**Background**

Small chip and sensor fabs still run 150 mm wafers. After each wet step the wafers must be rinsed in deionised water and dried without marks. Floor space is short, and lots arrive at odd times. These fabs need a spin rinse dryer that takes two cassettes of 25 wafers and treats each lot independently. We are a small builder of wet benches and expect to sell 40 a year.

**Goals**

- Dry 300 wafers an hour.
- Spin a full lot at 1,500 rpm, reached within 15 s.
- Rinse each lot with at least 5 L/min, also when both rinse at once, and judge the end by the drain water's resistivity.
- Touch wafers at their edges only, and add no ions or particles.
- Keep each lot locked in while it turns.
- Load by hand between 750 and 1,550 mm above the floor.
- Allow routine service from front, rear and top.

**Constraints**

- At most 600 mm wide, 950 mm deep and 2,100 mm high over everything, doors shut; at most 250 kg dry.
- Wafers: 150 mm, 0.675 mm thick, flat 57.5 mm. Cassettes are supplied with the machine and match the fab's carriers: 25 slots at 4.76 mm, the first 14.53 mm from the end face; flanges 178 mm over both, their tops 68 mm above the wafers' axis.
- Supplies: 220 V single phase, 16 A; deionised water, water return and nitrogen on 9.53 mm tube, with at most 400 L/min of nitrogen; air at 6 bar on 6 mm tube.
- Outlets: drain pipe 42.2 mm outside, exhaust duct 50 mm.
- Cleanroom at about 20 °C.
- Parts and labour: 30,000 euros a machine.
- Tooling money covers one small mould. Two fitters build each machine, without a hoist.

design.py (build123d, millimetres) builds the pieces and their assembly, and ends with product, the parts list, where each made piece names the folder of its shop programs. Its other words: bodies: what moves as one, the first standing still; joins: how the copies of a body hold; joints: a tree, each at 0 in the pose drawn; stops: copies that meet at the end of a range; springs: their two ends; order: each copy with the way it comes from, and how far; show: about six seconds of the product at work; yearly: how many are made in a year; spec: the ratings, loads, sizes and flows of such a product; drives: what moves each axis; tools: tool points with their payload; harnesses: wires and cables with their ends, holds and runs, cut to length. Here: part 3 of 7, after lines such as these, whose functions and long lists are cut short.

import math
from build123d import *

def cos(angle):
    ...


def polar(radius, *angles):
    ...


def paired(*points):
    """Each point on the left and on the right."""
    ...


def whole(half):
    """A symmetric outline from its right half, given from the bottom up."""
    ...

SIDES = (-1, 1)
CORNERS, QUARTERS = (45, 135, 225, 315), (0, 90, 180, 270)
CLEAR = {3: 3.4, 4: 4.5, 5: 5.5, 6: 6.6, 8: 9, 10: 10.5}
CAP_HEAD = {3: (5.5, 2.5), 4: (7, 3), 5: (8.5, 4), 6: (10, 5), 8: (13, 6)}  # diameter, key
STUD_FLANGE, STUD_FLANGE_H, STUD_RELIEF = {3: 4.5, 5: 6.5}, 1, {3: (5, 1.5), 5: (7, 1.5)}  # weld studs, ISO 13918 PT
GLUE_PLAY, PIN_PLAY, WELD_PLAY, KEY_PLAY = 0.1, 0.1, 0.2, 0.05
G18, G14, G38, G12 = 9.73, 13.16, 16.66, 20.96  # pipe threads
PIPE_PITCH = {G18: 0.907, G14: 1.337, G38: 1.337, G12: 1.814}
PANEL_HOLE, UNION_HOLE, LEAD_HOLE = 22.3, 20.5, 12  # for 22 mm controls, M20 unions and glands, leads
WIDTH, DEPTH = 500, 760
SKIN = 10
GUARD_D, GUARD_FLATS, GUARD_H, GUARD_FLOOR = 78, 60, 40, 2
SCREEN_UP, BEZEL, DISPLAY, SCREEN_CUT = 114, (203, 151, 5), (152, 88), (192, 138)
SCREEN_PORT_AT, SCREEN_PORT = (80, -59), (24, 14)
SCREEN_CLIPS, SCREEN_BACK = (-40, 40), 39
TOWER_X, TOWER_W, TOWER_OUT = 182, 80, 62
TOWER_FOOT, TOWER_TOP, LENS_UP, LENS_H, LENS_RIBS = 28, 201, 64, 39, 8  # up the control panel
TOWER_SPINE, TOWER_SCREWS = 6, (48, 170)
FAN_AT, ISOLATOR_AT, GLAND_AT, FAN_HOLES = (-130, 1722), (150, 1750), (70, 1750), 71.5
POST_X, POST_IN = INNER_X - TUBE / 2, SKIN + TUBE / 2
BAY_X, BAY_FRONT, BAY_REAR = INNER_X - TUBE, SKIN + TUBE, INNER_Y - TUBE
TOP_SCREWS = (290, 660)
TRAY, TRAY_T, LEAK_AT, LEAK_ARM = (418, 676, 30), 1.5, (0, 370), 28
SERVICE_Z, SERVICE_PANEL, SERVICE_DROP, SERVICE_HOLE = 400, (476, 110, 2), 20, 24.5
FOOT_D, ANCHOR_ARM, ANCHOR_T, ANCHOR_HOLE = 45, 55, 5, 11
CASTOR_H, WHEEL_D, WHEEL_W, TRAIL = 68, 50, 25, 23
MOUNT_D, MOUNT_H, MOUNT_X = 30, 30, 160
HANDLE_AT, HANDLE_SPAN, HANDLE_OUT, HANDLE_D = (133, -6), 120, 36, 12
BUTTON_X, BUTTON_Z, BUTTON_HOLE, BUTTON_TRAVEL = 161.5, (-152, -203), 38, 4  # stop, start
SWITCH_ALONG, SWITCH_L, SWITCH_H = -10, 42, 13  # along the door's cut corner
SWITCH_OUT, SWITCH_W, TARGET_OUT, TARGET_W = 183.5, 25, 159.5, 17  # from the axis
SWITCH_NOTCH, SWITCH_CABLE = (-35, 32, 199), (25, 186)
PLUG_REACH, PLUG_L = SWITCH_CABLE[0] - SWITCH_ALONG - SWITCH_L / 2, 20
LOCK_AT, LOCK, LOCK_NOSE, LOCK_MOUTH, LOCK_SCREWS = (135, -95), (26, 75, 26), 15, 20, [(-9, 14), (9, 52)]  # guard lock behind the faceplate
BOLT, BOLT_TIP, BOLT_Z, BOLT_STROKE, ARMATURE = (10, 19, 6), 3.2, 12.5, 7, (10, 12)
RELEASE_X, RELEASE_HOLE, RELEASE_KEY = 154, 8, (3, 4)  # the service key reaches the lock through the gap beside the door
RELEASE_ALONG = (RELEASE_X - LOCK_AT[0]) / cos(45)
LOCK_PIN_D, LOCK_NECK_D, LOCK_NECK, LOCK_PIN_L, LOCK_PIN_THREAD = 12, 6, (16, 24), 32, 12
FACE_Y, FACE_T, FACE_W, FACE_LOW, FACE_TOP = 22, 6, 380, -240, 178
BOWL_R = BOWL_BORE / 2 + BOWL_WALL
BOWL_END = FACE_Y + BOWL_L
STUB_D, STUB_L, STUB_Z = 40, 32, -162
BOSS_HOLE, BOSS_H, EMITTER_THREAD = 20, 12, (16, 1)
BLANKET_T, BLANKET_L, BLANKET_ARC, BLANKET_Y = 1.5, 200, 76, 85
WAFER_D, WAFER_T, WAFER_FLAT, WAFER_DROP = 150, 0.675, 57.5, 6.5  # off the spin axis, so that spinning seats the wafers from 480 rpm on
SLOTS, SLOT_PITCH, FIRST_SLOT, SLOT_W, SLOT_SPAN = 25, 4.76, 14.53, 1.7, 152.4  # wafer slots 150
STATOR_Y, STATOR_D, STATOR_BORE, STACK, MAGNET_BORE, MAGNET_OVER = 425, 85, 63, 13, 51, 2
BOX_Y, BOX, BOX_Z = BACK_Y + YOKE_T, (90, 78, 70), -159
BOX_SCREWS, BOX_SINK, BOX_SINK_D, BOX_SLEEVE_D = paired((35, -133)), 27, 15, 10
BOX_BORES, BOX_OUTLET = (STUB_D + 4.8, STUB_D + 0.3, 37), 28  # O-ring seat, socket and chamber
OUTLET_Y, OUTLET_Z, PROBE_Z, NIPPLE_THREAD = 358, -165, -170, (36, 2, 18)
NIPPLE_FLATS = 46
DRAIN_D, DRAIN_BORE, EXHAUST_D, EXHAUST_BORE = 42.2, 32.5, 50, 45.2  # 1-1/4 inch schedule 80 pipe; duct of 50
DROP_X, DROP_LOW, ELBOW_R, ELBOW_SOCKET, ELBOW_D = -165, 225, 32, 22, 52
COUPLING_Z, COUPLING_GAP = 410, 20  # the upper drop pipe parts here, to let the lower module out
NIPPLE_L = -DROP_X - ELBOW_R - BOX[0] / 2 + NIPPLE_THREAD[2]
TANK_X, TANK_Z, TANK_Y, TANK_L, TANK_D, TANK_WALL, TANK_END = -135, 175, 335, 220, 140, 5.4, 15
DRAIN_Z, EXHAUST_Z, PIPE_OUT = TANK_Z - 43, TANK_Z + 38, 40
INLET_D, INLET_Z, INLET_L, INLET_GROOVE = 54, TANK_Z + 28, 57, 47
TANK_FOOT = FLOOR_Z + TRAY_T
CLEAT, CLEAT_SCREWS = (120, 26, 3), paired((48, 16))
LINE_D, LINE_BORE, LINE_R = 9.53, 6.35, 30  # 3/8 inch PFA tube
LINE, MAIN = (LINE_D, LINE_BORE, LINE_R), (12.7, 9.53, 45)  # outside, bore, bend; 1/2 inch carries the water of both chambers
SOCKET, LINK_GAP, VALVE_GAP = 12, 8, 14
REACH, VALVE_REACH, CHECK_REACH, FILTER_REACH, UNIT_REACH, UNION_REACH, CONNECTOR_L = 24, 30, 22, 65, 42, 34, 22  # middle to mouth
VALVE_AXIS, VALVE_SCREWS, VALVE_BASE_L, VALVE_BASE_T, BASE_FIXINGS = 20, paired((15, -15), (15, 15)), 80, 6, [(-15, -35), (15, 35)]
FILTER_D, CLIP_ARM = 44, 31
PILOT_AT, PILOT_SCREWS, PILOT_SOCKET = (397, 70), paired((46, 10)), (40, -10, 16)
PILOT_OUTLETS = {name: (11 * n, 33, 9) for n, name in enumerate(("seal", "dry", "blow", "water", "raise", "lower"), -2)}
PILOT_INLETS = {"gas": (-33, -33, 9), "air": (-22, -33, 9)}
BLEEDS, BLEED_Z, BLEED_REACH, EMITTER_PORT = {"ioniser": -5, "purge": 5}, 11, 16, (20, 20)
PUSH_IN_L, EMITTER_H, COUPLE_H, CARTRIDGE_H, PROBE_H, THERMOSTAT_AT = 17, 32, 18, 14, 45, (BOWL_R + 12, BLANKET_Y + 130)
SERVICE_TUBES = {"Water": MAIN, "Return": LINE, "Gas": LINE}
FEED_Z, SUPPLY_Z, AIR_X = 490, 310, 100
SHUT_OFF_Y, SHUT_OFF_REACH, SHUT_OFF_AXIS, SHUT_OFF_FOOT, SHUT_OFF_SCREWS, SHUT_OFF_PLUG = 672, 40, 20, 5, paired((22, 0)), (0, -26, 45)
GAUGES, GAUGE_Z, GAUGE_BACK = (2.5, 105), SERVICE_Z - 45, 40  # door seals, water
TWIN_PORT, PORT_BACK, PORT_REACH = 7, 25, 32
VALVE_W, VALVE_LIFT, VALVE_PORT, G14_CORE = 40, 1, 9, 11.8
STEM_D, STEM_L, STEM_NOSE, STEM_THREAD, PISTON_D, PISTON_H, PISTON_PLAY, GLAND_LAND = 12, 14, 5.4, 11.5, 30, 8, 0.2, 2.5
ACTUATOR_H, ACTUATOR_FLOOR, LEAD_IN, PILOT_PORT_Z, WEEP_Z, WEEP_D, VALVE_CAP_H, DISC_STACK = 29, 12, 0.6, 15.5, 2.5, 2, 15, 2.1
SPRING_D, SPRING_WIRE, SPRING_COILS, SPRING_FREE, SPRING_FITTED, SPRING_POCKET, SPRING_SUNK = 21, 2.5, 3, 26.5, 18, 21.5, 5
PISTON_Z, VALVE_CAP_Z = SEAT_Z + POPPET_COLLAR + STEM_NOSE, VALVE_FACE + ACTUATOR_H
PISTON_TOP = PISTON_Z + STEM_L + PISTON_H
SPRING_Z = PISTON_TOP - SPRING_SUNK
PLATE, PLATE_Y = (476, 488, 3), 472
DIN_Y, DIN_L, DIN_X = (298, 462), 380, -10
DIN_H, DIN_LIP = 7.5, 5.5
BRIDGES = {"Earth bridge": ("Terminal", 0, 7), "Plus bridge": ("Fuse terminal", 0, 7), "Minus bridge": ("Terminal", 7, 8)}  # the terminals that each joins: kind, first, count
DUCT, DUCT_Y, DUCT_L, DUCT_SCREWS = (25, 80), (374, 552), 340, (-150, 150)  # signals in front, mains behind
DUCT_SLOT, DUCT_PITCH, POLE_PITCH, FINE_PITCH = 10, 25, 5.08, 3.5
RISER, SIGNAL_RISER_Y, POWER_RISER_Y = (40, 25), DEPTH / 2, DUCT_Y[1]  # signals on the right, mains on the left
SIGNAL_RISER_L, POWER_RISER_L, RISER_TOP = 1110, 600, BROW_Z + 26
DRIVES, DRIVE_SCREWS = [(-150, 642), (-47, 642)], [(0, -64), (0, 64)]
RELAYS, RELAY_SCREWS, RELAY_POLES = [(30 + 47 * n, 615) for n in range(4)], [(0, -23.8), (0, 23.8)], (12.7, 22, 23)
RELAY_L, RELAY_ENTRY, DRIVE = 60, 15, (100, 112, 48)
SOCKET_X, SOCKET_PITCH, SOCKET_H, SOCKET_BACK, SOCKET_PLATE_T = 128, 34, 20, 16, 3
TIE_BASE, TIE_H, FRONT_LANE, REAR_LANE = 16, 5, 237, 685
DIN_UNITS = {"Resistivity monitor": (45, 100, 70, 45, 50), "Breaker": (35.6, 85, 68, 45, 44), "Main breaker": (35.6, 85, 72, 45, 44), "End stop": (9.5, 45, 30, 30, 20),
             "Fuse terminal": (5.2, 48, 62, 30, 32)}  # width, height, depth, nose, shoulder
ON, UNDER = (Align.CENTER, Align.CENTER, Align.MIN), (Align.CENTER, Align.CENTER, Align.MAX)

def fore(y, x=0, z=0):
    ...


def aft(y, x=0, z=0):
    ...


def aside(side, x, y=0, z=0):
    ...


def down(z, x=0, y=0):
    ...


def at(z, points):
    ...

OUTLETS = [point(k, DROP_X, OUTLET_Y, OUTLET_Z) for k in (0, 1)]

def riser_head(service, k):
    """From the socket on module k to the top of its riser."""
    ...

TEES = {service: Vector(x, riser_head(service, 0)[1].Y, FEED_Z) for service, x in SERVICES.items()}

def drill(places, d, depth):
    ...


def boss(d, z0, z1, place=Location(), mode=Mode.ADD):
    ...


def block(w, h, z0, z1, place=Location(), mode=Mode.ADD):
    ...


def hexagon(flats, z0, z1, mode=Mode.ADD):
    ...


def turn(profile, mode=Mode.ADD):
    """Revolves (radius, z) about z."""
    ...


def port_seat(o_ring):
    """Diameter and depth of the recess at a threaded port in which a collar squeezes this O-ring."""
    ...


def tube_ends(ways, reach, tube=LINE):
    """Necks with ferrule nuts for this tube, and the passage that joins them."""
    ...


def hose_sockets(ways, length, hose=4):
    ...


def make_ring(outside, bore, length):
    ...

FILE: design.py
def make_valve_cap():
    stop = PISTON_TOP + VALVE_LIFT - VALVE_CAP_Z
    with BuildPart() as cap:  # its spigot ends the lift
        block(VALVE_W, VALVE_W, 0, VALVE_CAP_H)
        boss(PISTON_D - PIN_PLAY, stop, 0)
        boss(SPRING_POCKET, stop, SPRING_Z + SPRING_FITTED - VALVE_CAP_Z, mode=Mode.SUBTRACT)
        drill([Pos(0, 0, VALVE_CAP_H)], WEEP_D, VALVE_CAP_H)
        drill(at(VALVE_CAP_H, VALVE_SCREWS), CLEAR[4], VALVE_CAP_H)
    return cap.part


def make_valve_spring():
    return make_ring(SPRING_D, SPRING_D - 2 * SPRING_WIRE, SPRING_FITTED)


# Drain
def make_drain_box():
    w, h, length = BOX
    with BuildPart() as box:  # the bowl's stub enters along y at the origin
        block(w, length, BOX_Z - STUB_Z - h / 2, BOX_Z - STUB_Z + h / 2, Pos(0, length / 2))
        drill([fore(0)], BOX_BORES[0], 4)
        drill([fore(0)], BOX_BORES[1], BOWL_END + STUB_L - BOX_Y + 0.5)
        drill([fore(0)], BOX_BORES[2], length - 10)
        outlet = aside(-1, -w / 2, OUTLET_Y - BOX_Y, OUTLET_Z - STUB_Z)
        drill([outlet], NIPPLE_THREAD[0], NIPPLE_THREAD[2] + 2)
        drill([outlet], round(NIPPLE_THREAD[0] - NIPPLE_THREAD[1]), NIPPLE_THREAD[2] + 6)
        drill([outlet], BOX_OUTLET, w / 2)
        drill([outlet], *port_seat("Nipple O-ring"))
        port = aside(1, w / 2, OUTLET_Y - BOX_Y, PROBE_Z - STUB_Z)
        drill([port], G12, 17)
        drill([port], round(G12 - PIPE_PITCH[G12]), w / 2)
        drill([port], *port_seat("Probe O-ring"))
        screws = [aft(length, x, z - STUB_Z) for x, z in BOX_SCREWS]
        drill(screws, BOX_SLEEVE_D + PIN_PLAY, length)
        drill(screws, BOX_SINK_D, BOX_SINK + 2)
    return box.part


def make_drain_box_sleeve():
    r, length = BOX_SLEEVE_D / 2, BOX[2] - BOX_SINK
    with BuildPart() as sleeve:  # it takes the screw's force off the plastic; its collar holds the box
        turn([(CLEAR[6] / 2, 0), (r - 0.5, 0), (r, 0.5), (r, length - 2), (7, length - 2), (7, length), (CLEAR[6] / 2, length)])
    return sleeve.part


def make_drain_nipple():
    thread, _, length = NIPPLE_THREAD
    root = thread / 2 - 1.3
    with BuildPart() as nipple:
        turn([(BOX_OUTLET / 2, 0), (root, 0), (thread / 2, 1.3), (thread / 2, length - 4), (root, length - 4), (root, length), (25, length), (25, length + 10), (DRAIN_D / 2, length + 10),
              (DRAIN_D / 2, NIPPLE_L - 2), (DRAIN_D / 2 - 1, NIPPLE_L), (BOX_OUTLET / 2, NIPPLE_L)])
        for side in SIDES:
            block(4, 30, length, length + 10, Pos(side * (NIPPLE_FLATS / 2 + 2), 0), Mode.SUBTRACT)
    return nipple.part


DROP_FEET = (DROP_LOW, COUPLING_Z + COUPLING_GAP / 2)


def make_drop_pipe(k):
    return make_ring(DRAIN_D, DRAIN_BORE, round(OUTLETS[k].Z - ELBOW_R - DROP_FEET[k]))


def make_tail_pipe():
    return make_ring(DRAIN_D, DRAIN_BORE, COUPLING_Z - COUPLING_GAP / 2 - DROP_LOW)


def make_separator():
    with BuildPart() as tank:  # water leaves at the bottom, nitrogen at the top
        boss(TANK_D, 0, TANK_L)
        boss(TANK_D - 2 * TANK_WALL, 0, TANK_L, mode=Mode.SUBTRACT)
        drill([aft(TANK_D / 2, TANK_X - DROP_X, outlet.Y - TANK_Y) for outlet in OUTLETS], INLET_D + GLUE_PLAY, TANK_D / 2)
    return tank.part


def make_inlet_socket():
    bore, groove = DRAIN_D / 2 + 0.2, DRAIN_D / 2 + 2.4
    with BuildPart() as socket:  # the drop pipe slides in its O-ring as the module floats
        turn([(bore, 0), (INLET_D / 2, 0), (INLET_D / 2, INLET_L), (bore + 1, INLET_L), (bore, INLET_L - 3), (bore, INLET_GROOVE + 2), (groove, INLET_GROOVE + 2),
              (groove, INLET_GROOVE - 2), (bore, INLET_GROOVE - 2)])
    return socket.part


def make_separator_end(outlets):
    with BuildPart() as end:
        with BuildSketch():
            Circle(TANK_D / 2)
            Rectangle(TANK_D, TANK_Z - TANK_FOOT, align=(Align.CENTER, Align.MAX))
        extrude(amount=TANK_END)
        drill(at(TANK_END, [(x, z + TANK_FOOT - TANK_Z) for x, z in CLEAT_SCREWS]), 5, TANK_END)
        if outlets:
            drill([Pos(0, DRAIN_Z - TANK_Z, TANK_END)], DRAIN_D + GLUE_PLAY, TANK_END)
            drill([Pos(0, EXHAUST_Z - TANK_Z, TANK_END)], EXHAUST_D + GLUE_PLAY, TANK_END)
    return end.part


def make_drain_pipe():
    return make_ring(DRAIN_D, DRAIN_BORE, DEPTH + PIPE_OUT - TANK_Y - TANK_L)


def make_exhaust_pipe():
    return make_ring(EXHAUST_D, EXHAUST_BORE, DEPTH + PIPE_OUT - TANK_Y - TANK_L)


def plate_screws():
    """(x, y) of the M4 screws in the electrics plate, by the thickness that each holds."""
    return {1: [(DIN_X + side * (DIN_L / 2 - 10), y) for y in DIN_Y for side in SIDES], 1.5: [(x, y) for y in DUCT_Y for x in DUCT_SCREWS],
            3: [(x + u, y + v) for units, screws in ((DRIVES, DRIVE_SCREWS), (RELAYS, RELAY_SCREWS)) for x, y in units for u, v in screws]}


def make_electrics_plate():
    with BuildPart() as plate:
        with BuildSketch():
            RectangleRounded(*PLATE[:2], 4)
            with Locations((BAY_X - 16, SIGNAL_RISER_Y - PLATE_Y), (16 - BAY_X, POWER_RISER_Y - PLATE_Y)):
                RectangleRounded(40, 50, 8, mode=Mode.SUBTRACT)
        extrude(amount=-PLATE[2])
        drill(at(0, paired(*[(POST_X, y - PLATE_Y) for y in TOP_SCREWS])), CLEAR[5], PLATE[2])
        drill([Pos(x, y - PLATE_Y) for screws in plate_screws().values() for x, y in screws], 4, PLATE[2])
    return plate.part


# Standard parts
def make_cap_screw(m, length):
    head, key = CAP_HEAD[m]
    with BuildPart() as screw:
        turn([(0, -length), (0.4 * m, -length), (m / 2, 0.1 * m - length), (m / 2, 0), (head / 2, 0), (head / 2, 0.9 * m), (head / 2 - 0.1 * m, m), (0, m)])
        hexagon(key, 0.45 * m, m, Mode.SUBTRACT)
    return screw.part


def make_sunk_screw(m, length):
    with BuildPart() as screw:
        turn([(0, -length), (m / 2, -length), (m / 2, -0.62 * m), (1.12 * m, 0), (0, 0)])
        hexagon(0.625 * m, -0.45 * m, 0, Mode.SUBTRACT)
    return screw.part


def make_set_screw(m, length):
    with BuildPart() as screw:
        boss(m, -length, 0)
        hexagon(m / 2, -0.39 * length, 0, Mode.SUBTRACT)
    return screw.part


def make_nut(m, flats, height):
    with BuildPart() as nut:
        hexagon(flats, 0, height)
        boss(m, 0, height, mode=Mode.SUBTRACT)
    return nut.part


def make_flange_nut():
    with BuildPart() as nut:
        hexagon(8, 0, 5)
        boss(11.8, 0, 1)
        boss(5, 0, 5, mode=Mode.SUBTRACT)
    return nut.part


def make_pin(d, length):
    with BuildPart() as pin:
        boss(d, 0, length)
    return pin.part


def make_weld_stud(m, length):
    with BuildPart() as stud:
        boss(STUD_FLANGE[m], 0, STUD_FLANGE_H)
        boss(m, 0, length)
    return stud.part


def make_insert():
    with BuildPart() as insert:
        turn([(2.5, -6), (3, -6), (3, 0), (2.5, 0)])
    return insert.part


def make_o_ring(bore, cord):
    with BuildPart() as ring:
        Torus((bore + cord) / 2, cord / 2)
    return ring.part


def make_key(width, length):
    with BuildPart() as key:
        with BuildSketch():
            SlotOverall(length, width, rotation=90)
        extrude(amount=width)
    return key.part


def make_inner_ring(bearing):
    return make_ring(bearing[1], bearing[0], bearing[3])


def make_outer_ring(bearing):
    return make_ring(bearing[2], bearing[1] + 0.6, bearing[3])


# Bought units, outside
def make_levelling_foot(anchored=False):
    r = FOOT_D / 2
    with BuildPart() as foot:
        turn([(0, 0), (r - 1, 0), (r, 1), (r, 9), (r - 3, 12), (13, 13), (11, 17), (6, 17), (6, 90), (0, 90)])
        hexagon(17, 17, 26)
        if anchored:  # a lug for an M10 floor anchor
            with BuildSketch(Pos(0, ANCHOR_ARM / 2)):
                SlotCenterToCenter(ANCHOR_ARM, 36, rotation=90)
            extrude(amount=ANCHOR_T)
            drill([Pos(0, ANCHOR_ARM, ANCHOR_T)], ANCHOR_HOLE, ANCHOR_T)
    return foot.part


def make_castor_stem():
    with BuildPart() as stem:
        turn([(0, 9), (5, 9), (6, 8), (6, -4), (15, -4), (18.5, -7.8), (4, -7.8), (4, -14.2), (6, -14.2), (4, -16), (0, -16)])  # thread, upper race and king pin
        hexagon(19, -4, 0)
    return stem.part


def make_castor_fork():
    axle = fore(0, -TRAIL, WHEEL_D / 2 - CASTOR_H)
    with BuildPart() as fork:
        with BuildSketch(Plane.XZ):
            Polygon((-20, -12), (-TRAIL - 8, WHEEL_D / 2 - CASTOR_H), (-TRAIL + 5, WHEEL_D / 2 - CASTOR_H - 6), (20, -20), (20, -12), align=None)
            with Locations((-TRAIL, WHEEL_D / 2 - CASTOR_H)):
                Circle(8)
        extrude(amount=16.5, both=True)
        block(100, 27, -CASTOR_H, -14, mode=Mode.SUBTRACT)
        turn([(0, -12), (20, -12), (18.5, -8), (0, -8)])
        boss(8.2, -15, 0, mode=Mode.SUBTRACT)
        boss(6, -16.5, 16.5, axle)
        boss(11, 16.5, 20.5, axle)
        boss(11, -20.5, -16.5, axle)
    return fork.part


def make_castor_wheel():
    with BuildPart() as wheel:
        Cylinder(WHEEL_D / 2, WHEEL_W)
        fillet(wheel.edges().filter_by(GeomType.CIRCLE), 3)
        Cylinder(7.5, 26.6)
        Hole(3.1)
    return wheel.part


def make_handle():
    half = HANDLE_SPAN / 2
    with BuildPart() as handle:
        with BuildLine():
            FilletPolyline((0, -half, 0), (0, -half, HANDLE_OUT), (0, half, HANDLE_OUT), (0, half, 0), radius=16)
        with BuildSketch(Plane((0, -half, 0))):
            Circle(HANDLE_D / 2)
        sweep()
        drill([down(0, 0, side * half) for side in SIDES], 5, 12)
    return handle.part


def make_switch_case(width, screws):
    with BuildPart() as case:
        with BuildSketch():
            RectangleRounded(SWITCH_L, width, 2.5)
        extrude(amount=SWITCH_H)
        chamfer(case.edges().group_by(Axis.Z)[-1], 0.8)
        drill(at(SWITCH_H, screws), CLEAR[4], SWITCH_H)
        drill(at(SWITCH_H, screws), 7.5, 4)
    return case.part


SWITCH_PLUG = aside(1, SWITCH_L / 2, SWITCH_CABLE[1] - SWITCH_OUT, SWITCH_H / 2)


def make_switch_plug():
    with BuildPart() as plug:
        boss(7, 0, PLUG_REACH)
        boss(9, -PLUG_L, 4.5, aft(0, 0, PLUG_REACH))
    return plug.part


def bolt_blank(play=0, travel=0, mode=Mode.ADD):
    """The lock's bolt with its armature, or the room that they slide in."""
    w, length, t = BOLT
    for start, along, across in ((BOLT_TIP, length, t), (BOLT_TIP + length, *ARMATURE)):
        with Locations((0, start, BOLT_Z)):
            Box(w + play, along + travel, across + play, align=(Align.CENTER, Align.MIN, Align.CENTER), mode=mode)

LOCK_PLUG = (0, 35, LOCK[2] + 8)


def make_guard_lock():
    w, length, h = LOCK
    with BuildPart() as lock:  # the door's pin enters at the origin
        block(w, length, 0, h, Pos(0, length / 2 - LOCK_NOSE))
        boss(8, h, LOCK_PLUG[2], Pos(LOCK_PLUG[:2]))
        drill([down(0)], LOCK_MOUTH, h - 1)
        bolt_blank(0.2, BOLT_STROKE, Mode.SUBTRACT)
        drill(at(h, LOCK_SCREWS), CLEAR[4], h)
        with BuildSketch(), Locations((0, RELEASE_ALONG)):  # a quarter turn here draws the bolt
            RegularPolygon(RELEASE_KEY[0] / 2, 6, major_radius=False)
        extrude(amount=RELEASE_KEY[1], mode=Mode.SUBTRACT)
    return lock.part


def make_lock_bolt():
    with BuildPart() as bolt:
        bolt_blank()
    return bolt.part


def make_locking_pin():
    r, neck, (start, end) = LOCK_PIN_D / 2, LOCK_NECK_D / 2, LOCK_NECK
    with BuildPart() as pin:
        turn([(0, -LOCK_PIN_THREAD), (4, -LOCK_PIN_THREAD), (4, 0), (r, 0), (r, start), (neck, start), (neck, end), (r, end), (r, end + 2), (neck - 0.5, LOCK_PIN_L), (0, LOCK_PIN_L)])
        for side in SIDES:
            block(2, LOCK_PIN_D, 4, 12, Pos(side * r, 0), Mode.SUBTRACT)  # spanner flats
    return pin.part


def make_button_body():
    with BuildPart() as body:
        turn([(0, -16), (11, -16), (11, 0), (15, 0), (15, 15), (14, 16), (12.1, 16), (12.1, 6), (0, 6)])
    return body.part


def make_button_cap():
    with BuildPart() as cap:
        boss(24, 6 + BUTTON_TRAVEL, 16.5)
        fillet(cap.edges().group_by(Axis.Z)[-1], 1.5)
    return cap.part


def make_contact_block():
    with BuildPart() as contacts:
        block(29, 29, -6, 0)
        block(29, 40, -36, -6)
        drill([down(-36, x) for x, _ in paired((2.5, 0), (7.5, 0))], 3, 8)  # push-in terminals of contact and lamp
    return contacts.part


def make_stop_guard():
    r = GUARD_D / 2
    with BuildPart() as guard:
        turn([(11.15, 0), (r - 5, 0), (r, GUARD_H - 2), (r - 1.5, GUARD_H), (r - 6, GUARD_H), (r - 15, GUARD_FLOOR), (11.15, GUARD_FLOOR)])
        block(GUARD_D, GUARD_FLATS, 0, GUARD_H, mode=Mode.INTERSECT)
        block(30, GUARD_D, 18, GUARD_H, mode=Mode.SUBTRACT)
    return guard.part


def make_screen_housing():
    w, h, t = BEZEL
    with BuildPart() as housing:
        with BuildSketch():
            RectangleRounded(w, h, 6)
        extrude(amount=t)
        with BuildSketch(Plane.XY.offset(t)):
            RectangleRounded(w - 7, h - 7, 3)
        extrude(amount=-2, mode=Mode.SUBTRACT)
        with BuildSketch():
            RectangleRounded(SCREEN_CUT[0] - 0.6, SCREEN_CUT[1] - 0.6, 4)
        extrude(amount=-SCREEN_BACK)
        for x, y in paired(*[(SCREEN_CUT[0] / 2, y) for y in SCREEN_CLIPS]):
            block(7, 8.2, -SKIN - 16, -SKIN - 11.8, Pos(x, y), Mode.SUBTRACT)
    return housing.part


def make_screen_bezel():
    w, h, t = BEZEL
    with BuildPart() as bezel:
        with BuildSketch(Plane.XY.offset(t - 2)):
            RectangleRounded(w - 7, h - 7, 3)
            Rectangle(*DISPLAY, mode=Mode.SUBTRACT)
            with Locations(SCREEN_PORT_AT):
                RectangleRounded(*SCREEN_PORT, 5, mode=Mode.SUBTRACT)
        extrude(amount=2)
        drill([Pos(0, 59, t)], 9, 0.4)  # power lamp
    return bezel.part


def make_screen_glass():
    with BuildPart() as glass:
        block(*DISPLAY, BEZEL[2] - 2, BEZEL[2] - 1)
    return glass.part


def make_screen_port_cover():
    with BuildPart() as cover:
        with BuildSketch():
            RectangleRounded(*SCREEN_PORT, 5)
        extrude(amount=3)
    return cover.part


def make_screen_clip():
    with BuildPart() as clip:  # it hooks into the housing; its screw bears on the panel
        block(8, 14, 8, 20)
        block(3, 8, 12, 16, Pos(5.5, 0))
        boss(4, 0, 26)
    return clip.part


def tower_section(z, inset=0, back=0):
    """The tower's D, standing out toward -y from the panel."""
    r = TOWER_W / 2
    with BuildSketch(Plane.XY.offset(z)) as section:
        with BuildLine():
            Polyline((r - inset, r - TOWER_OUT), (r - inset, -back), (inset - r, -back), (inset - r, r - TOWER_OUT))
            ThreePointArc((inset - r, r - TOWER_OUT), (0, inset - TOWER_OUT), (r - inset, r - TOWER_OUT))
        make_face()
    return section.sketch


def make_tower_body():
    lens_top = LENS_UP + 3 * LENS_H
    underside = Location((0, 0, TOWER_FOOT), (180 - 18, 0, 0))
    with BuildPart() as body:
        extrude(tower_section(TOWER_FOOT), LENS_UP - TOWER_FOOT, dir=(0, 0, 1))
        split(bisect_by=Plane(underside), keep=Keep.BOTTOM)
        block(TOWER_W, TOWER_SPINE, LENS_UP, lens_top, Pos(0, -TOWER_SPINE / 2))
        block(30, 3 * TOWER_SPINE, LENS_UP, lens_top, Pos(0, -1.5 * TOWER_SPINE))  # it carries the lamps
        extrude(tower_section(lens_top), TOWER_TOP - lens_top, dir=(0, 0, 1))
        fillet(body.edges().group_by(Axis.Z)[-1].filter_by(lambda e: e.center().Y < -1), 3)
        drill([underside * Pos(x, y) for x, y in paired((30, 7))], 7, 3)
        drill([underside * Pos(0, 12), underside * Pos(0, 42)], 10, 1.5)  # sounder and its volume screw
        drill([aft(0, 0, v) for v in TOWER_SCREWS], 4, 8)
    return body.part


def make_tower_lens():
    with BuildPart() as lens:
        extrude(tower_section(0, 0.7, TOWER_SPINE), LENS_H, dir=(0, 0, 1))
        for n in range(LENS_RIBS):  # prism ribs
            extrude(tower_section(n * LENS_H / LENS_RIBS + 0.3, 0.4, TOWER_SPINE), LENS_H / LENS_RIBS - 0.6, dir=(0, 0, 1))
        extrude(tower_section(0, 2.7, TOWER_SPINE), LENS_H, dir=(0, 0, 1), mode=Mode.SUBTRACT)
    return lens.part


# Bought units, inside
def make_shock_mount():
    with BuildPart() as mount:
        boss(MOUNT_D, 0, MOUNT_H)
        boss(8, -20, 0)
        drill([Pos(0, 0, MOUNT_H)], 8, 9)
    return mount.part


def make_stator():
    outer, inner = STATOR_D / 2, STATOR_BORE / 2
    with BuildPart() as stator:  # stack and end windings
        turn([(inner, 0), (inner + 1.3, 0), (inner + 1.3, -5.5), (outer - 3, -5.5), (outer - 3, 0), (outer, 0), (outer, STACK), (outer - 3, STACK), (outer - 3, STACK + 5.5),
              (inner + 1.3, STACK + 5.5), (inner + 1.3, STACK), (inner, STACK)])
        with PolarLocations(inner, 18):
            Box(2.4, 1.2, STACK, align=ON, mode=Mode.SUBTRACT)
    return stator.part


def make_magnet_ring():
    return make_ring(STATOR_BORE - 1.2, MAGNET_BORE, STACK + 2 * MAGNET_OVER)


def make_light_barrier():
    with BuildPart() as barrier:
        block(6.2, 13.2, 0, 10.8)
        block(6.2, 5, 2.8, 10.8, mode=Mode.SUBTRACT)
    return barrier.part


def make_gland(m, flats, thread, bore):
    with BuildPart() as gland:
        boss(m, -thread, 0)
        hexagon(flats, 0, 5)
        turn([(0, 5), (flats / 2 - 0.2, 5), (flats / 2 - 0.2, flats), (bore / 2 + 1, flats + 4), (0, flats + 4)])
        boss(bore, -thread, flats + 4, mode=Mode.SUBTRACT)
    return gland.part


def make_push_in():
    with BuildPart() as fitting:  # M5, for 4 mm tube
        boss(5, -4, 0)
        hexagon(8, 0, 5)
        boss(7.8, 5, PUSH_IN_L)
        boss(2, -4, PUSH_IN_L, mode=Mode.SUBTRACT)
        boss(4, 5, PUSH_IN_L, mode=Mode.SUBTRACT)
    return fitting.part


def make_nozzle():
    with BuildPart() as nozzle:
        boss(G18, -6, 0)
        hexagon(11, 0, 5)
        turn([(0, 5), (5, 5), (4, 10), (0, 10)])
        turn([(0, -6), (2.5, -6), (2.5, 6), (0.65, 8), (0.65, 10), (0, 10)], Mode.SUBTRACT)
    return nozzle.part


def make_connector():
    with BuildPart() as connector:
        boss(G14, -10, 0)
        hexagon(19, 0, 6)
        tube_ends([Pos()], CONNECTOR_L)
        boss(LINE_BORE, -10, 0, mode=Mode.SUBTRACT)
    return connector.part


def make_valve_adapter():
    with BuildPart() as adapter:  # its stem stands in the ferrule of the next fitting
        boss(G14, -8, 0)
        hexagon(19, 0, 6)
        boss(LINE_D, 6, VALVE_GAP + SOCKET)
        boss(LINE_BORE, -8, VALVE_GAP + SOCKET, mode=Mode.SUBTRACT)
    return adapter.part


def make_fitting(*ways):
    with BuildPart() as fitting:
        Box(17, 17, 17)
        tube_ends(ways, REACH)
        Box(7, 7, 7, mode=Mode.SUBTRACT)
    return fitting.part


def make_tee():
    return make_fitting(fore(0), aft(0), aside(1, 0))


def make_reducing_tee():
    with BuildPart() as tee:
        Box(19, 19, 19)
        tube_ends([aft(0), aside(1, 0)], REACH)
        tube_ends([fore(0)], REACH, MAIN)
        boss(LINE_BORE, 0, REACH, aside(1, 0), Mode.SUBTRACT)
        Box(7, 7, 7, mode=Mode.SUBTRACT)
    return tee.part


def make_bleed_fitting():
    with BuildPart() as fitting:  # its stem stands in the tee behind the filter
        boss(LINE_D, -SOCKET, BLEED_Z)
        block(22, 12, BLEED_Z - 7, BLEED_Z + 7)
        boss(LINE_BORE, -SOCKET, BLEED_Z, mode=Mode.SUBTRACT)
        hose_sockets([fore(-6, x, BLEED_Z) for x in BLEEDS.values()], BLEED_REACH - 6)
    return fitting.part


def make_elbow():
    return make_fitting(fore(0), aside(1, 0))


def make_check_valve():
    with BuildPart() as valve:
        boss(24, -7, 7, aft(0))
        tube_ends([fore(0), aft(0)], CHECK_REACH)
    return valve.part


def make_gas_filter():
    with BuildPart() as capsule:
        Cylinder(FILTER_D / 2, 86)
        fillet(capsule.edges().filter_by(GeomType.CIRCLE), 8)
        tube_ends([Pos(), down(0)], FILTER_REACH)
    return capsule.part


def make_filter_clip():
    r = FILTER_D / 2
    with BuildPart() as clip:
        boss(FILTER_D + 2, -8, 8)
        block(2, CLIP_ARM + 7, -8, 8, Pos(r, -(CLIP_ARM + 7) / 2))
        boss(FILTER_D, -8, 8, mode=Mode.SUBTRACT)
        drill([aside(1, r + 1, -CLIP_ARM)], CLEAR[4], 2)
    return clip.part


def make_pilot_manifold():
    with BuildPart() as manifold:
        block(104, 50, 0, 6)
        block(2 * PILOT_SOCKET[0], 50, 6, 24)
        for n in range(-2, 3):
            block(10, 46, 24, 36, Pos(11 * n, 0))
        hose_sockets([aft(25, x, z) for x, _, z in PILOT_OUTLETS.values()] + [fore(-25, x, z) for x, _, z in PILOT_INLETS.values()], 8)
        drill([aside(1, *PILOT_SOCKET)], 12, 9)
        boss(8, -9, 0, aside(1, *PILOT_SOCKET))
        drill(at(6, PILOT_SCREWS), CLEAR[4], 6)
    return manifold.part


def make_probe(thread, length, flats, body, height, tip, reach):
    """A screw-in unit: its hexagon seats on z = 0, its thread and tip point to -z."""
    with BuildPart() as probe:
        boss(thread, -length, 0)
        boss(tip, -reach, -length)
        hexagon(flats, 0, 6)
        boss(body, 6, height)
    return probe.part


def make_static_eliminator():
    reach, z = EMITTER_PORT
    with BuildPart() as head:  # nitrogen sweeps its needle and carries the ions into the bowl
        add(make_probe(EMITTER_THREAD[0], 12, 22, 22, EMITTER_H, 8, 18))
        drill([down(-18)], 3, 6)
        hose_sockets([aft(10, 0, z)], reach - 10)
    return head.part


def make_blanket_heater():
    with BuildPart() as blanket:
        with BuildSketch(Plane.XZ.rotated((0, 0, -BLANKET_ARC / 2))):
            with Locations((BOWL_R, 0)):
                Rectangle(BLANKET_T, BLANKET_L, align=Align.MIN)
        revolve(axis=Axis.Z, revolution_arc=BLANKET_ARC)
        boss(22, BOWL_R + 0.5, THERMOSTAT_AT[0], aside(1, 0, 0, THERMOSTAT_AT[1] - BLANKET_Y))  # disc thermostat, moulded in
    return blanket.part


def make_drain_elbow():
    leg = ELBOW_R + ELBOW_SOCKET
    with BuildPart() as elbow:
        with BuildLine():
            FilletPolyline((0, 0, -leg), (0, 0, 0), (leg, 0, 0), radius=ELBOW_R)
        with BuildSketch(Plane.XY.offset(-leg)):
            Circle(ELBOW_D / 2)
            Circle(DRAIN_D / 2, mode=Mode.SUBTRACT)
        sweep()
    return elbow.part


def make_hose_clip():
    with BuildPart() as clip:
        boss(ELBOW_D + 1.6, -4.5, 4.5)
        block(20, 8, -4.5, 4.5, Pos(0, ELBOW_D / 2 + 4))
        boss(ELBOW_D, -4.5, 4.5, mode=Mode.SUBTRACT)
    return clip.part


def make_line(*points, tube=LINE):
    """PFA tube through the points, with its origin at the first."""
    d, bore, bend = tube
    path = [Vector(p) - Vector(points[0]) for p in points]
    with BuildPart() as line:
        with BuildLine():
            FilletPolyline(*path, radius=bend)
        with BuildSketch(Plane((0, 0, 0), z_dir=path[1])):
            Circle(d / 2)
            Circle(bore / 2, mode=Mode.SUBTRACT)
        sweep()
    return line.part


def make_link(gap):
    return make_ring(LINE_D, LINE_BORE, gap + 2 * SOCKET)


def make_riser(service, k):
    head, tee = riser_head(service, k), TEES[service]
    foot = [(tee.X, head[1].Y, FEED_Z), tee + (0, REACH - SOCKET, 0)] if k else [tee + (0, 0, REACH - SOCKET)]
    return make_line(*head, *foot)


UNIT_Y = BAY_FRONT + SERVICE_PANEL[2] + 25  # the regulators' ports


def make_feed(service):
    tee = TEES[service]
    return make_line((tee.X, UNIT_Y, SERVICE_Z + UNIT_REACH - SOCKET), (tee.X, UNIT_Y, FEED_Z), tee - (0, REACH - SOCKET, 0), tube=SERVICE_TUBES[service])


def make_inlet_tube(service):
    mouth = SHUT_OFF_Y - SHUT_OFF_REACH if service == "Water" else DEPTH - UNION_REACH
    return make_line((0, UNIT_Y, SERVICE_Z - UNIT_REACH + SOCKET), (0, UNIT_Y, SUPPLY_Z), (0, mouth + SOCKET, SUPPLY_Z), tube=SERVICE_TUBES[service])


def make_shut_off_tube():
    return make_ring(*MAIN[:2], DEPTH - UNION_REACH - SHUT_OFF_Y - SHUT_OFF_REACH + 2 * SOCKET)


def make_shut_off_valve():
    with BuildPart() as valve:
        block(54, 30, -SHUT_OFF_AXIS, SHUT_OFF_FOOT - SHUT_OFF_AXIS)
        block(34, 44, -SHUT_OFF_AXIS, 20)
        boss(32, 20, 62)
        boss(12, 0, -SHUT_OFF_PLUG[1], fore(0, 0, SHUT_OFF_PLUG[2]))
        tube_ends([fore(0), aft(0)], SHUT_OFF_REACH, MAIN)
        drill(at(SHUT_OFF_FOOT - SHUT_OFF_AXIS, SHUT_OFF_SCREWS), CLEAR[4], SHUT_OFF_FOOT)
    return valve.part


def regulator_knob(z):
    boss(24, z, z + 10)
    turn([(0, z + 10), (11, z + 10), (10, z + 28), (0, z + 28)])


def make_line_regulator(tappings=(), tube=LINE):
    seat = UNIT_Y - BAY_FRONT - SERVICE_PANEL[2]
    with BuildPart() as regulator:
        block(38, 46, -18, seat)
        regulator_knob(seat)
        tube_ends([fore(0), aft(0)], UNIT_REACH, tube)
        for side, hose in zip(SIDES, tappings):
            hose_sockets([down(-18, side * TWIN_PORT)], 12, hose)
    return regulator.part


def make_small_regulator():
    with BuildPart() as regulator:
        block(36, 36, -45, 0)
        regulator_knob(0)
        hose_sockets([fore(-18, 0, -PORT_BACK)], PORT_REACH - 18, 6)
        hose_sockets([down(-45), *(aft(18, side * TWIN_PORT, -PORT_BACK) for side in SIDES)], PORT_REACH - 18)
    return regulator.part


def make_pressure_switch():
    with BuildPart() as switch:
        block(34, 34, 0, 6)
        block(30, 30, -28, 0)
        boss(8, -40, -28)
        boss(4, -40, -30, mode=Mode.SUBTRACT)
        block(31.4, 10, -SERVICE_PANEL[2] - 3, -SERVICE_PANEL[2])  # catches
    return switch.part


def make_pressure_gauge():
    with BuildPart() as gauge:
        turn([(2, -GAUGE_BACK), (4.5, -GAUGE_BACK), (4.5, -10), (12, -10), (12, 0), (20, 0), (20, 19), (19, 20), (18, 20), (18, 18), (0, 18), (0, -10), (2, -10)])
        block(1, 18, 18, 18.5, Rot(0, 0, 40) * Pos(0, 6))  # pointer
    return gauge.part


def make_bulkhead_union(inside=LINE):
    with BuildPart() as union:
        boss(20, -18, 0)
        hexagon(26, 0, 7)
        tube_ends([Pos()], UNION_REACH)
        tube_ends([down(0)], UNION_REACH, inside)
    return union.part


def make_air_union():
    with BuildPart() as union:
        boss(20, -18, 0)
        hexagon(24, 0, 6)
        boss(12, -24, 14)
        boss(6, -24, 14, mode=Mode.SUBTRACT)
    return union.part


def make_leak_sensor():
    with BuildPart() as sensor:
        with BuildSketch(Pos(LEAK_ARM, 0)):
            SlotOverall(36, 22)
        extrude(amount=11)
        block(LEAK_ARM, 14, 0, 3, Pos(LEAK_ARM / 2 - 7, 0))
        drill([Pos(0, 0, 3)], CLEAR[3], 3)
        drill([down(0)], *STUD_RELIEF[3])
    return sensor.part


def make_din_rail():
    with BuildPart() as rail:
        with BuildSketch(Plane.YZ):
            Polygon(*whole([(13.5, 0), (13.5, DIN_H - 1), (17.5, DIN_H - 1), (17.5, DIN_H), (12.5, DIN_H), (12.5, 1)]), align=None)
        extrude(amount=DIN_L / 2, both=True)
        drill(at(1, paired((DIN_L / 2 - 10, 0))), CLEAR[4], 1)
    return rail.part


def make_din_unit(name):
    w, h, depth, nose, shoulder = DIN_UNITS[name]
    with BuildPart() as unit:  # its lips reach behind the rail's flanges
        block(w, h, 0, DIN_LIP + shoulder)
        block(w, nose, 0, DIN_LIP + depth)
        block(w, 32, 0, DIN_LIP, mode=Mode.SUBTRACT)
        block(w, 35.2, DIN_LIP - 1.1, DIN_LIP, mode=Mode.SUBTRACT)
        for side in SIDES:
            block(0.7 * w, 12, 0, 6, Pos(0, side * h / 2, DIN_LIP + shoulder / 2), Mode.SUBTRACT)
    return unit.part


def make_bridge(name):
    count = BRIDGES[name][2]
    with BuildPart() as bridge:  # a sleeved spine, and a tooth on the floor of each terminal's clamp
        block(count * DIN_TERMINAL_W, 4, -1.5, 2.5, Pos((count - 1) * DIN_TERMINAL_W / 2, 2))
        for n in range(count):
            block(2.4, 6, 0, 1, Pos(n * DIN_TERMINAL_W, -3))
    return bridge.part


def make_duct(w, h, length, screws, exits=()):
    with BuildPart() as duct:
        block(length, w, 0, h)
        block(length, w - 3, 1.5, h, mode=Mode.SUBTRACT)
        for side in SIDES:
            block(length, 1.2, h - 4, h - 2, Pos(0, side * w / 2), Mode.SUBTRACT)
        with Locations((0, 0, 10)), GridLocations(DUCT_PITCH, 0, (length - DUCT_SLOT - 4) // DUCT_PITCH + 1, 1):
            Box(DUCT_SLOT, w, h, align=ON, mode=Mode.SUBTRACT)
        for x in exits:  # fingers are broken out where a branch leaves
            block(70, w, 3, h, Pos(x, 0), Mode.SUBTRACT)
        drill([Pos(x, 0, 1.5) for x in screws], CLEAR[4], 1.5)
    return duct.part


def make_riser_duct(length, screws, exits):
    middle = RISER_TOP - length / 2
    return make_duct(*RISER, length, [z - middle for z in screws], [z - middle for z in exits])


def make_duct_lid(w, length):
    edge = w / 2
    with BuildPart() as lid:  # its barbs catch in the duct's grooves
        with BuildSketch(Plane.YZ):
            Polygon(*whole([(edge, 0), (edge, -2.1), (edge - 0.5, -2.1), (edge, -3.8), (edge + 1, -3.8), (edge + 1, 1.2)]), align=None)
        extrude(amount=length / 2, both=True)
    return lid.part


def make_tie_mount():
    with BuildPart() as mount:
        block(TIE_BASE, TIE_BASE, 0, 2)
        block(9, 7, 2, TIE_H)
        block(4, 7, 2, 3.5, mode=Mode.SUBTRACT)
    return mount.part


def make_panel_socket():
    with BuildPart() as socket:
        turn([(0, -SOCKET_BACK), (9, -SOCKET_BACK), (9, -10), (10, -10), (10, 0), (11.5, 0), (11.5, SOCKET_H), (9.5, SOCKET_H), (9.5, SOCKET_H - 12), (0, SOCKET_H - 12)])
        boss(16, 0, SOCKET_H)  # insert
        hexagon(25, 0, 4)
    return socket.part


def make_lead_grommet():
    r = LEAD_HOLE / 2
    with BuildPart() as grommet:
        turn([(4, 1.5), (r + 1, 1.5), (r + 2, 0), (r, 0), (r, -FACE_T), (r + 1, -FACE_T), (r, -FACE_T - 2), (4, -FACE_T - 2)])
    return grommet.part


def make_fan_guard():
    reach = FAN_HOLES * cos(45)
    with BuildPart() as guard:
        with BuildSketch():
            for r in range(38, 10, -8):
                Circle(r + 0.8)
                Circle(r - 0.8, mode=Mode.SUBTRACT)
            for angle in CORNERS[:2]:
                Rectangle(2 * reach, 2, rotation=angle)
            with Locations(*polar(reach, *CORNERS)):
                Circle(4)
                Circle(CLEAR[4] / 2, mode=Mode.SUBTRACT)
        extrude(amount=1.5)
    return guard.part


def make_motor_drive():
    w, length, h = DRIVE
    with BuildPart() as drive:
        block(w, 140, 0, 3)
        block(w, length, 3, h)
        block(80, 14, h - 12, h, Pos(0, 7 - length / 2), Mode.SUBTRACT)  # motor terminals
        with Locations((0, 5, h - 2)), GridLocations(9, 0, 9, 1):
            Box(3, 60, 2, align=ON, mode=Mode.SUBTRACT)
        drill(at(3, DRIVE_SCREWS), CLEAR[4], 3)
    return drive.part


def make_heater_relay():
    across, along, height = RELAY_POLES
    with BuildPart() as relay:
        block(45, RELAY_L, 0, height)
        for x, y in RELAY_SCREWS:
            block(11, 9, 3, height, Pos(x, y), Mode.SUBTRACT)
        drill(at(3, RELAY_SCREWS), CLEAR[4], 3)
        drill(at(height, paired((across, -along), (across, along))), 8, 4)
        drill([face(side * RELAY_L / 2, x, RELAY_ENTRY) for side, face in zip(SIDES, (fore, aft)) for x in (-across, across)], 4, 10)
    return relay.part


def make_fan():
    with BuildPart() as fan:
        with BuildSketch():
            RectangleRounded(80, 80, 4)
            Circle(38, mode=Mode.SUBTRACT)
            with GridLocations(FAN_HOLES, FAN_HOLES, 2, 2):
                Circle(CLEAR[4] / 2, mode=Mode.SUBTRACT)
        extrude(amount=25)
        block(78, 4, 0, 3)
        block(4, 78, 0, 3)
        boss(32, 0, 23)
        for n in range(7):
            block(22, 20, -0.6, 0.6, Rot(0, 0, n * 360 / 7) * Location((24.5, 0, 13), (40, 0, 0)))
    return fan.part


def make_isolator_front():
    with BuildPart() as front:
        block(48, 48, 0, 6)
        boss(22, -20, 0)
        drill([Pos(0, 0, 6)], 10.2, 12)
    return front.part


def make_isolator_knob():
    with BuildPart() as knob:
        boss(10, -6, 6.2)
        boss(36, 6.2, 12)
        block(10, 40, 12, 28)
    return knob.part


def make_isolator_contacts():
    with BuildPart() as contacts:  # its threaded collar draws the front against the panel
        boss(32, -12, 0)
        block(45, 48, -55, -12)
        drill([Pos()], 22, 11)
    return contacts.part


# What it works on
def make_wafer_lot():
    flat = math.sqrt(WAFER_D**2 - WAFER_FLAT**2) / 2
    with BuildPart() as lot:  # a wafer 150 in each slot; the first lies on z = 0
        with BuildSketch(*[Plane.XY.offset(n * SLOT_PITCH) for n in range(SLOTS)]):
            Circle(WAFER_D / 2)
            with Locations((0, -flat)):
                Rectangle(WAFER_D, 20, align=(Align.CENTER, Align.MAX), mode=Mode.SUBTRACT)
        extrude(amount=WAFER_T)
    return lot.part


# Units as sold
EMERGENCY_STOP_D = 22  # threaded body in the hole
EMERGENCY_STOP_COLLAR = 29.5  # collar diameter
EMERGENCY_STOP_COLLAR_H = 11  # collar height
EMERGENCY_STOP_HEAD = 40  # mushroom head diameter
EMERGENCY_STOP_HEAD_H = 19  # head height
EMERGENCY_STOP_RISE = 39  # head's top above the panel, without a key
EMERGENCY_STOP_TRAVEL = 5  # travel to the latch
EMERGENCY_STOP_KEY_D = 0  # lock barrel in the head, 0 for twist release
EMERGENCY_STOP_PANEL = 2  # panel thickness that it is drawn for
EMERGENCY_STOP_MAX_PANEL = 5  # thickest panel
EMERGENCY_STOP_NUT = 29  # fixing ring diameter
EMERGENCY_STOP_NUT_H = 6  # fixing ring height
EMERGENCY_STOP_DEEP = 47  # depth behind the panel's front, without solder tabs
EMERGENCY_STOP_BLOCK_W = 10  # width of one contact block
EMERGENCY_STOP_BLOCK_L = 38  # length of the contact blocks
EMERGENCY_STOP_BLOCKS = 2  # contact blocks side by side
EMERGENCY_STOP_SCREW = 5.5  # head of a terminal screw, turned from behind (0: solder tabs)
EMERGENCY_STOP_TERM_W = 0  # solder tab's width (0: screw terminals)
EMERGENCY_STOP_TERM_T = 0  # solder tab's thickness
EMERGENCY_STOP_TERM_L = 0  # solder tab's length


def make_emergency_stop_body():
    with BuildPart() as body:
        Cylinder(EMERGENCY_STOP_COLLAR / 2, EMERGENCY_STOP_COLLAR_H, align=(Align.CENTER, Align.CENTER, Align.MIN))
        fillet(body.edges().group_by(Axis.Z)[-1], 1.2)
        Cylinder(EMERGENCY_STOP_D / 2, EMERGENCY_STOP_MAX_PANEL + EMERGENCY_STOP_NUT_H + 2, rotation=(180, 0, 0), align=(Align.CENTER, Align.CENTER, Align.MIN))
        with Locations((0, 0, EMERGENCY_STOP_COLLAR_H)):
            Cylinder(0.41 * EMERGENCY_STOP_D + 0.15, 2 * EMERGENCY_STOP_TRAVEL + 2, mode=Mode.SUBTRACT)  # the head's stem slides here
    return body.part


def make_emergency_stop_head():
    with BuildPart() as head:
        with Locations((0, 0, EMERGENCY_STOP_RISE - EMERGENCY_STOP_HEAD_H / 2)):
            Cylinder(EMERGENCY_STOP_HEAD / 2, EMERGENCY_STOP_HEAD_H)
        fillet(head.edges().group_by(Axis.Z)[-1], 0.5 * EMERGENCY_STOP_HEAD_H)
        fillet(head.edges().group_by(Axis.Z)[0], 1.5)
        with Locations((0, 0, EMERGENCY_STOP_COLLAR_H - 0.8)):
            Cylinder(0.41 * EMERGENCY_STOP_D, EMERGENCY_STOP_RISE - EMERGENCY_STOP_COLLAR_H - 2, align=(Align.CENTER, Align.CENTER, Align.MIN))
        if EMERGENCY_STOP_KEY_D:
            with Locations((0, 0, EMERGENCY_STOP_RISE - 1)):
                Cylinder(EMERGENCY_STOP_KEY_D / 2, 5, align=(Align.CENTER, Align.CENTER, Align.MIN))
            with Locations((0, 0, EMERGENCY_STOP_RISE + 4)):
                Box(2, 0.55 * EMERGENCY_STOP_KEY_D, 6, mode=Mode.SUBTRACT)  # keyway
        else:
            with BuildSketch(Plane.XY.offset(EMERGENCY_STOP_RISE)):  # arrows that show the way to turn
                for a in (0, 120, 240):
                    SlotArc(CenterArc((0, 0), 0.19 * EMERGENCY_STOP_HEAD, a, 60), 0.035 * EMERGENCY_STOP_HEAD)
                    with Locations(Location((0.19 * EMERGENCY_STOP_HEAD * math.cos(math.radians(a)), 0.19 * EMERGENCY_STOP_HEAD * math.sin(math.radians(a)), 0), (0, 0, a + 30))):
                        RegularPolygon(0.07 * EMERGENCY_STOP_HEAD, 3)
            extrude(amount=-0.7, mode=Mode.SUBTRACT)
    return head.part


def make_emergency_stop_nut():
    with BuildPart() as nut:
        with Locations((0, 0, -EMERGENCY_STOP_PANEL - EMERGENCY_STOP_NUT_H / 2)):
            Cylinder(EMERGENCY_STOP_NUT / 2, EMERGENCY_STOP_NUT_H)
            with PolarLocations(EMERGENCY_STOP_NUT / 2, 12):
                Cylinder(0.05 * EMERGENCY_STOP_NUT, EMERGENCY_STOP_NUT_H, mode=Mode.SUBTRACT)
            Cylinder(EMERGENCY_STOP_D / 2, EMERGENCY_STOP_NUT_H, mode=Mode.SUBTRACT)
    return nut.part


def make_emergency_stop_contacts():
    top = -EMERGENCY_STOP_MAX_PANEL - EMERGENCY_STOP_NUT_H - 2
    with BuildPart() as contacts:
        with Locations((0, 0, top - 3)):
            Box(EMERGENCY_STOP_COLLAR, EMERGENCY_STOP_COLLAR, 6)  # coupling on the body's end
        fillet(contacts.edges().filter_by(Axis.Z), 2)
        with Locations((0, 0, (top - 6 - EMERGENCY_STOP_DEEP) / 2)):
            with GridLocations(EMERGENCY_STOP_BLOCK_W, 0, EMERGENCY_STOP_BLOCKS, 1):
                Box(EMERGENCY_STOP_BLOCK_W - 0.3, EMERGENCY_STOP_BLOCK_L, EMERGENCY_STOP_DEEP + top - 6)
        if EMERGENCY_STOP_SCREW:
            with GridLocations(EMERGENCY_STOP_BLOCK_W, EMERGENCY_STOP_BLOCK_L, EMERGENCY_STOP_BLOCKS, 2):
                with Locations((0, 0, 8 - EMERGENCY_STOP_DEEP)):
                    Box(4.5, 12, 4.5, mode=Mode.SUBTRACT)  # the wire goes in at the block's end
            with GridLocations(EMERGENCY_STOP_BLOCK_W, EMERGENCY_STOP_BLOCK_L - 10, EMERGENCY_STOP_BLOCKS, 2):
                with Locations((0, 0, -EMERGENCY_STOP_DEEP)):
                    Cylinder(EMERGENCY_STOP_SCREW / 2 + 0.5, 6, mode=Mode.SUBTRACT)
                with Locations((0, 0, 2.2 - EMERGENCY_STOP_DEEP)):
                    Cylinder(EMERGENCY_STOP_SCREW / 2, 2.4)  # terminal screw, sunk
                with Locations((0, 0, 1 - EMERGENCY_STOP_DEEP)):
                    Box(EMERGENCY_STOP_SCREW, 1, 1.6, mode=Mode.SUBTRACT)
        else:
            with Locations((0, 0, -EMERGENCY_STOP_DEEP - EMERGENCY_STOP_TERM_L / 2)):
                with GridLocations(EMERGENCY_STOP_BLOCK_W, EMERGENCY_STOP_BLOCK_L - 1.6 * EMERGENCY_STOP_TERM_W, EMERGENCY_STOP_BLOCKS, 2):
                    Box(EMERGENCY_STOP_TERM_W, EMERGENCY_STOP_TERM_T, EMERGENCY_STOP_TERM_L)
    return contacts.part


COMPACT_CYLINDER_E = 35.5  # body, both ways
COMPACT_CYLINDER_LEN = 47  # body length
COMPACT_CYLINDER_TG = 22  # fixing holes apart, both ways
COMPACT_CYLINDER_RT = 5  # thread in both ends of the fixing holes
COMPACT_CYLINDER_THRU = 4.2  # fixing hole between the threads, for a long screw one size smaller
COMPACT_CYLINDER_ROD = 10  # rod diameter
COMPACT_CYLINDER_AF = 9  # across the rod's flats
COMPACT_CYLINDER_WH = 6  # rod's shoulder before the body, rod in
COMPACT_CYLINDER_KD = 6  # rod's thread
COMPACT_CYLINDER_DEEP = 12  # depth of the rod's inside thread, 0 if outside
COMPACT_CYLINDER_STUD = 0  # length of the rod's outside thread, 0 if inside
COMPACT_CYLINDER_EE = 5  # air port's thread diameter: M5 or G1/8 (9.73)
COMPACT_CYLINDER_PL = 6  # ports from the body's ends
COMPACT_CYLINDER_SEAT = 9  # centring hole in the rear face, 2 deep


def make_compact_cylinder_body():
    cap, half = 2 * COMPACT_CYLINDER_PL, COMPACT_CYLINDER_E / 2
    corners = [(x, y) for x in (-COMPACT_CYLINDER_TG / 2, COMPACT_CYLINDER_TG / 2) for y in (-COMPACT_CYLINDER_TG / 2, COMPACT_CYLINDER_TG / 2)]
    low, high = (Align.CENTER, Align.CENTER, Align.MIN), (Align.CENTER, Align.CENTER, Align.MAX)
    with BuildPart() as body:
        for z, side, height in ((0, COMPACT_CYLINDER_E, cap), (cap, COMPACT_CYLINDER_E - 0.6, COMPACT_CYLINDER_LEN - 2 * cap), (COMPACT_CYLINDER_LEN - cap, COMPACT_CYLINDER_E, cap)):  # cap, barrel, cap
            with BuildSketch(Plane.XY.offset(z)):
                RectangleRounded(side, side, 0.1 * COMPACT_CYLINDER_E)
            extrude(amount=height)
        with BuildSketch(Plane.XY.offset(cap)):  # T-grooves for sensors, on three sides of the barrel
            with Locations((half - 1, 0), (1 - half, 0)):
                Rectangle(3, 5.2)
            with Locations((half - 3.4, 0), (3.4 - half, 0)):
                Rectangle(2.2, 6.4)
            with Locations((0, half - 1)):
                Rectangle(5.2, 3)
            with Locations((0, half - 3.4)):
                Rectangle(6.4, 2.2)
        extrude(amount=COMPACT_CYLINDER_LEN - 2 * cap, mode=Mode.SUBTRACT)
        with Locations(*[(x, y, 0) for x, y in corners]):
            Cylinder(COMPACT_CYLINDER_THRU / 2, COMPACT_CYLINDER_LEN, align=low, mode=Mode.SUBTRACT)
            Cylinder(COMPACT_CYLINDER_RT / 2, 2 * COMPACT_CYLINDER_RT, align=low, mode=Mode.SUBTRACT)
        with Locations(*[(x, y, COMPACT_CYLINDER_LEN) for x, y in corners]):
            Cylinder(COMPACT_CYLINDER_RT / 2, 2 * COMPACT_CYLINDER_RT, align=high, mode=Mode.SUBTRACT)
        with Locations(*[Location((0, -half, z), (90, 0, 0)) for z in (COMPACT_CYLINDER_PL, COMPACT_CYLINDER_LEN - COMPACT_CYLINDER_PL)]):
            Cylinder(COMPACT_CYLINDER_EE / 2, 4.5 if COMPACT_CYLINDER_EE == 5 else 7.5, align=high, mode=Mode.SUBTRACT)  # air ports
        Cylinder(COMPACT_CYLINDER_SEAT / 2, 2, align=low, mode=Mode.SUBTRACT)
        with Locations((0, 0, COMPACT_CYLINDER_LEN)):
            Cylinder(COMPACT_CYLINDER_ROD / 2 + 0.1, COMPACT_CYLINDER_LEN - cap, align=high, mode=Mode.SUBTRACT)
            Cylinder(COMPACT_CYLINDER_ROD / 2 + 2, 1, align=high, mode=Mode.SUBTRACT)  # the rod seal's seat
    return body.part
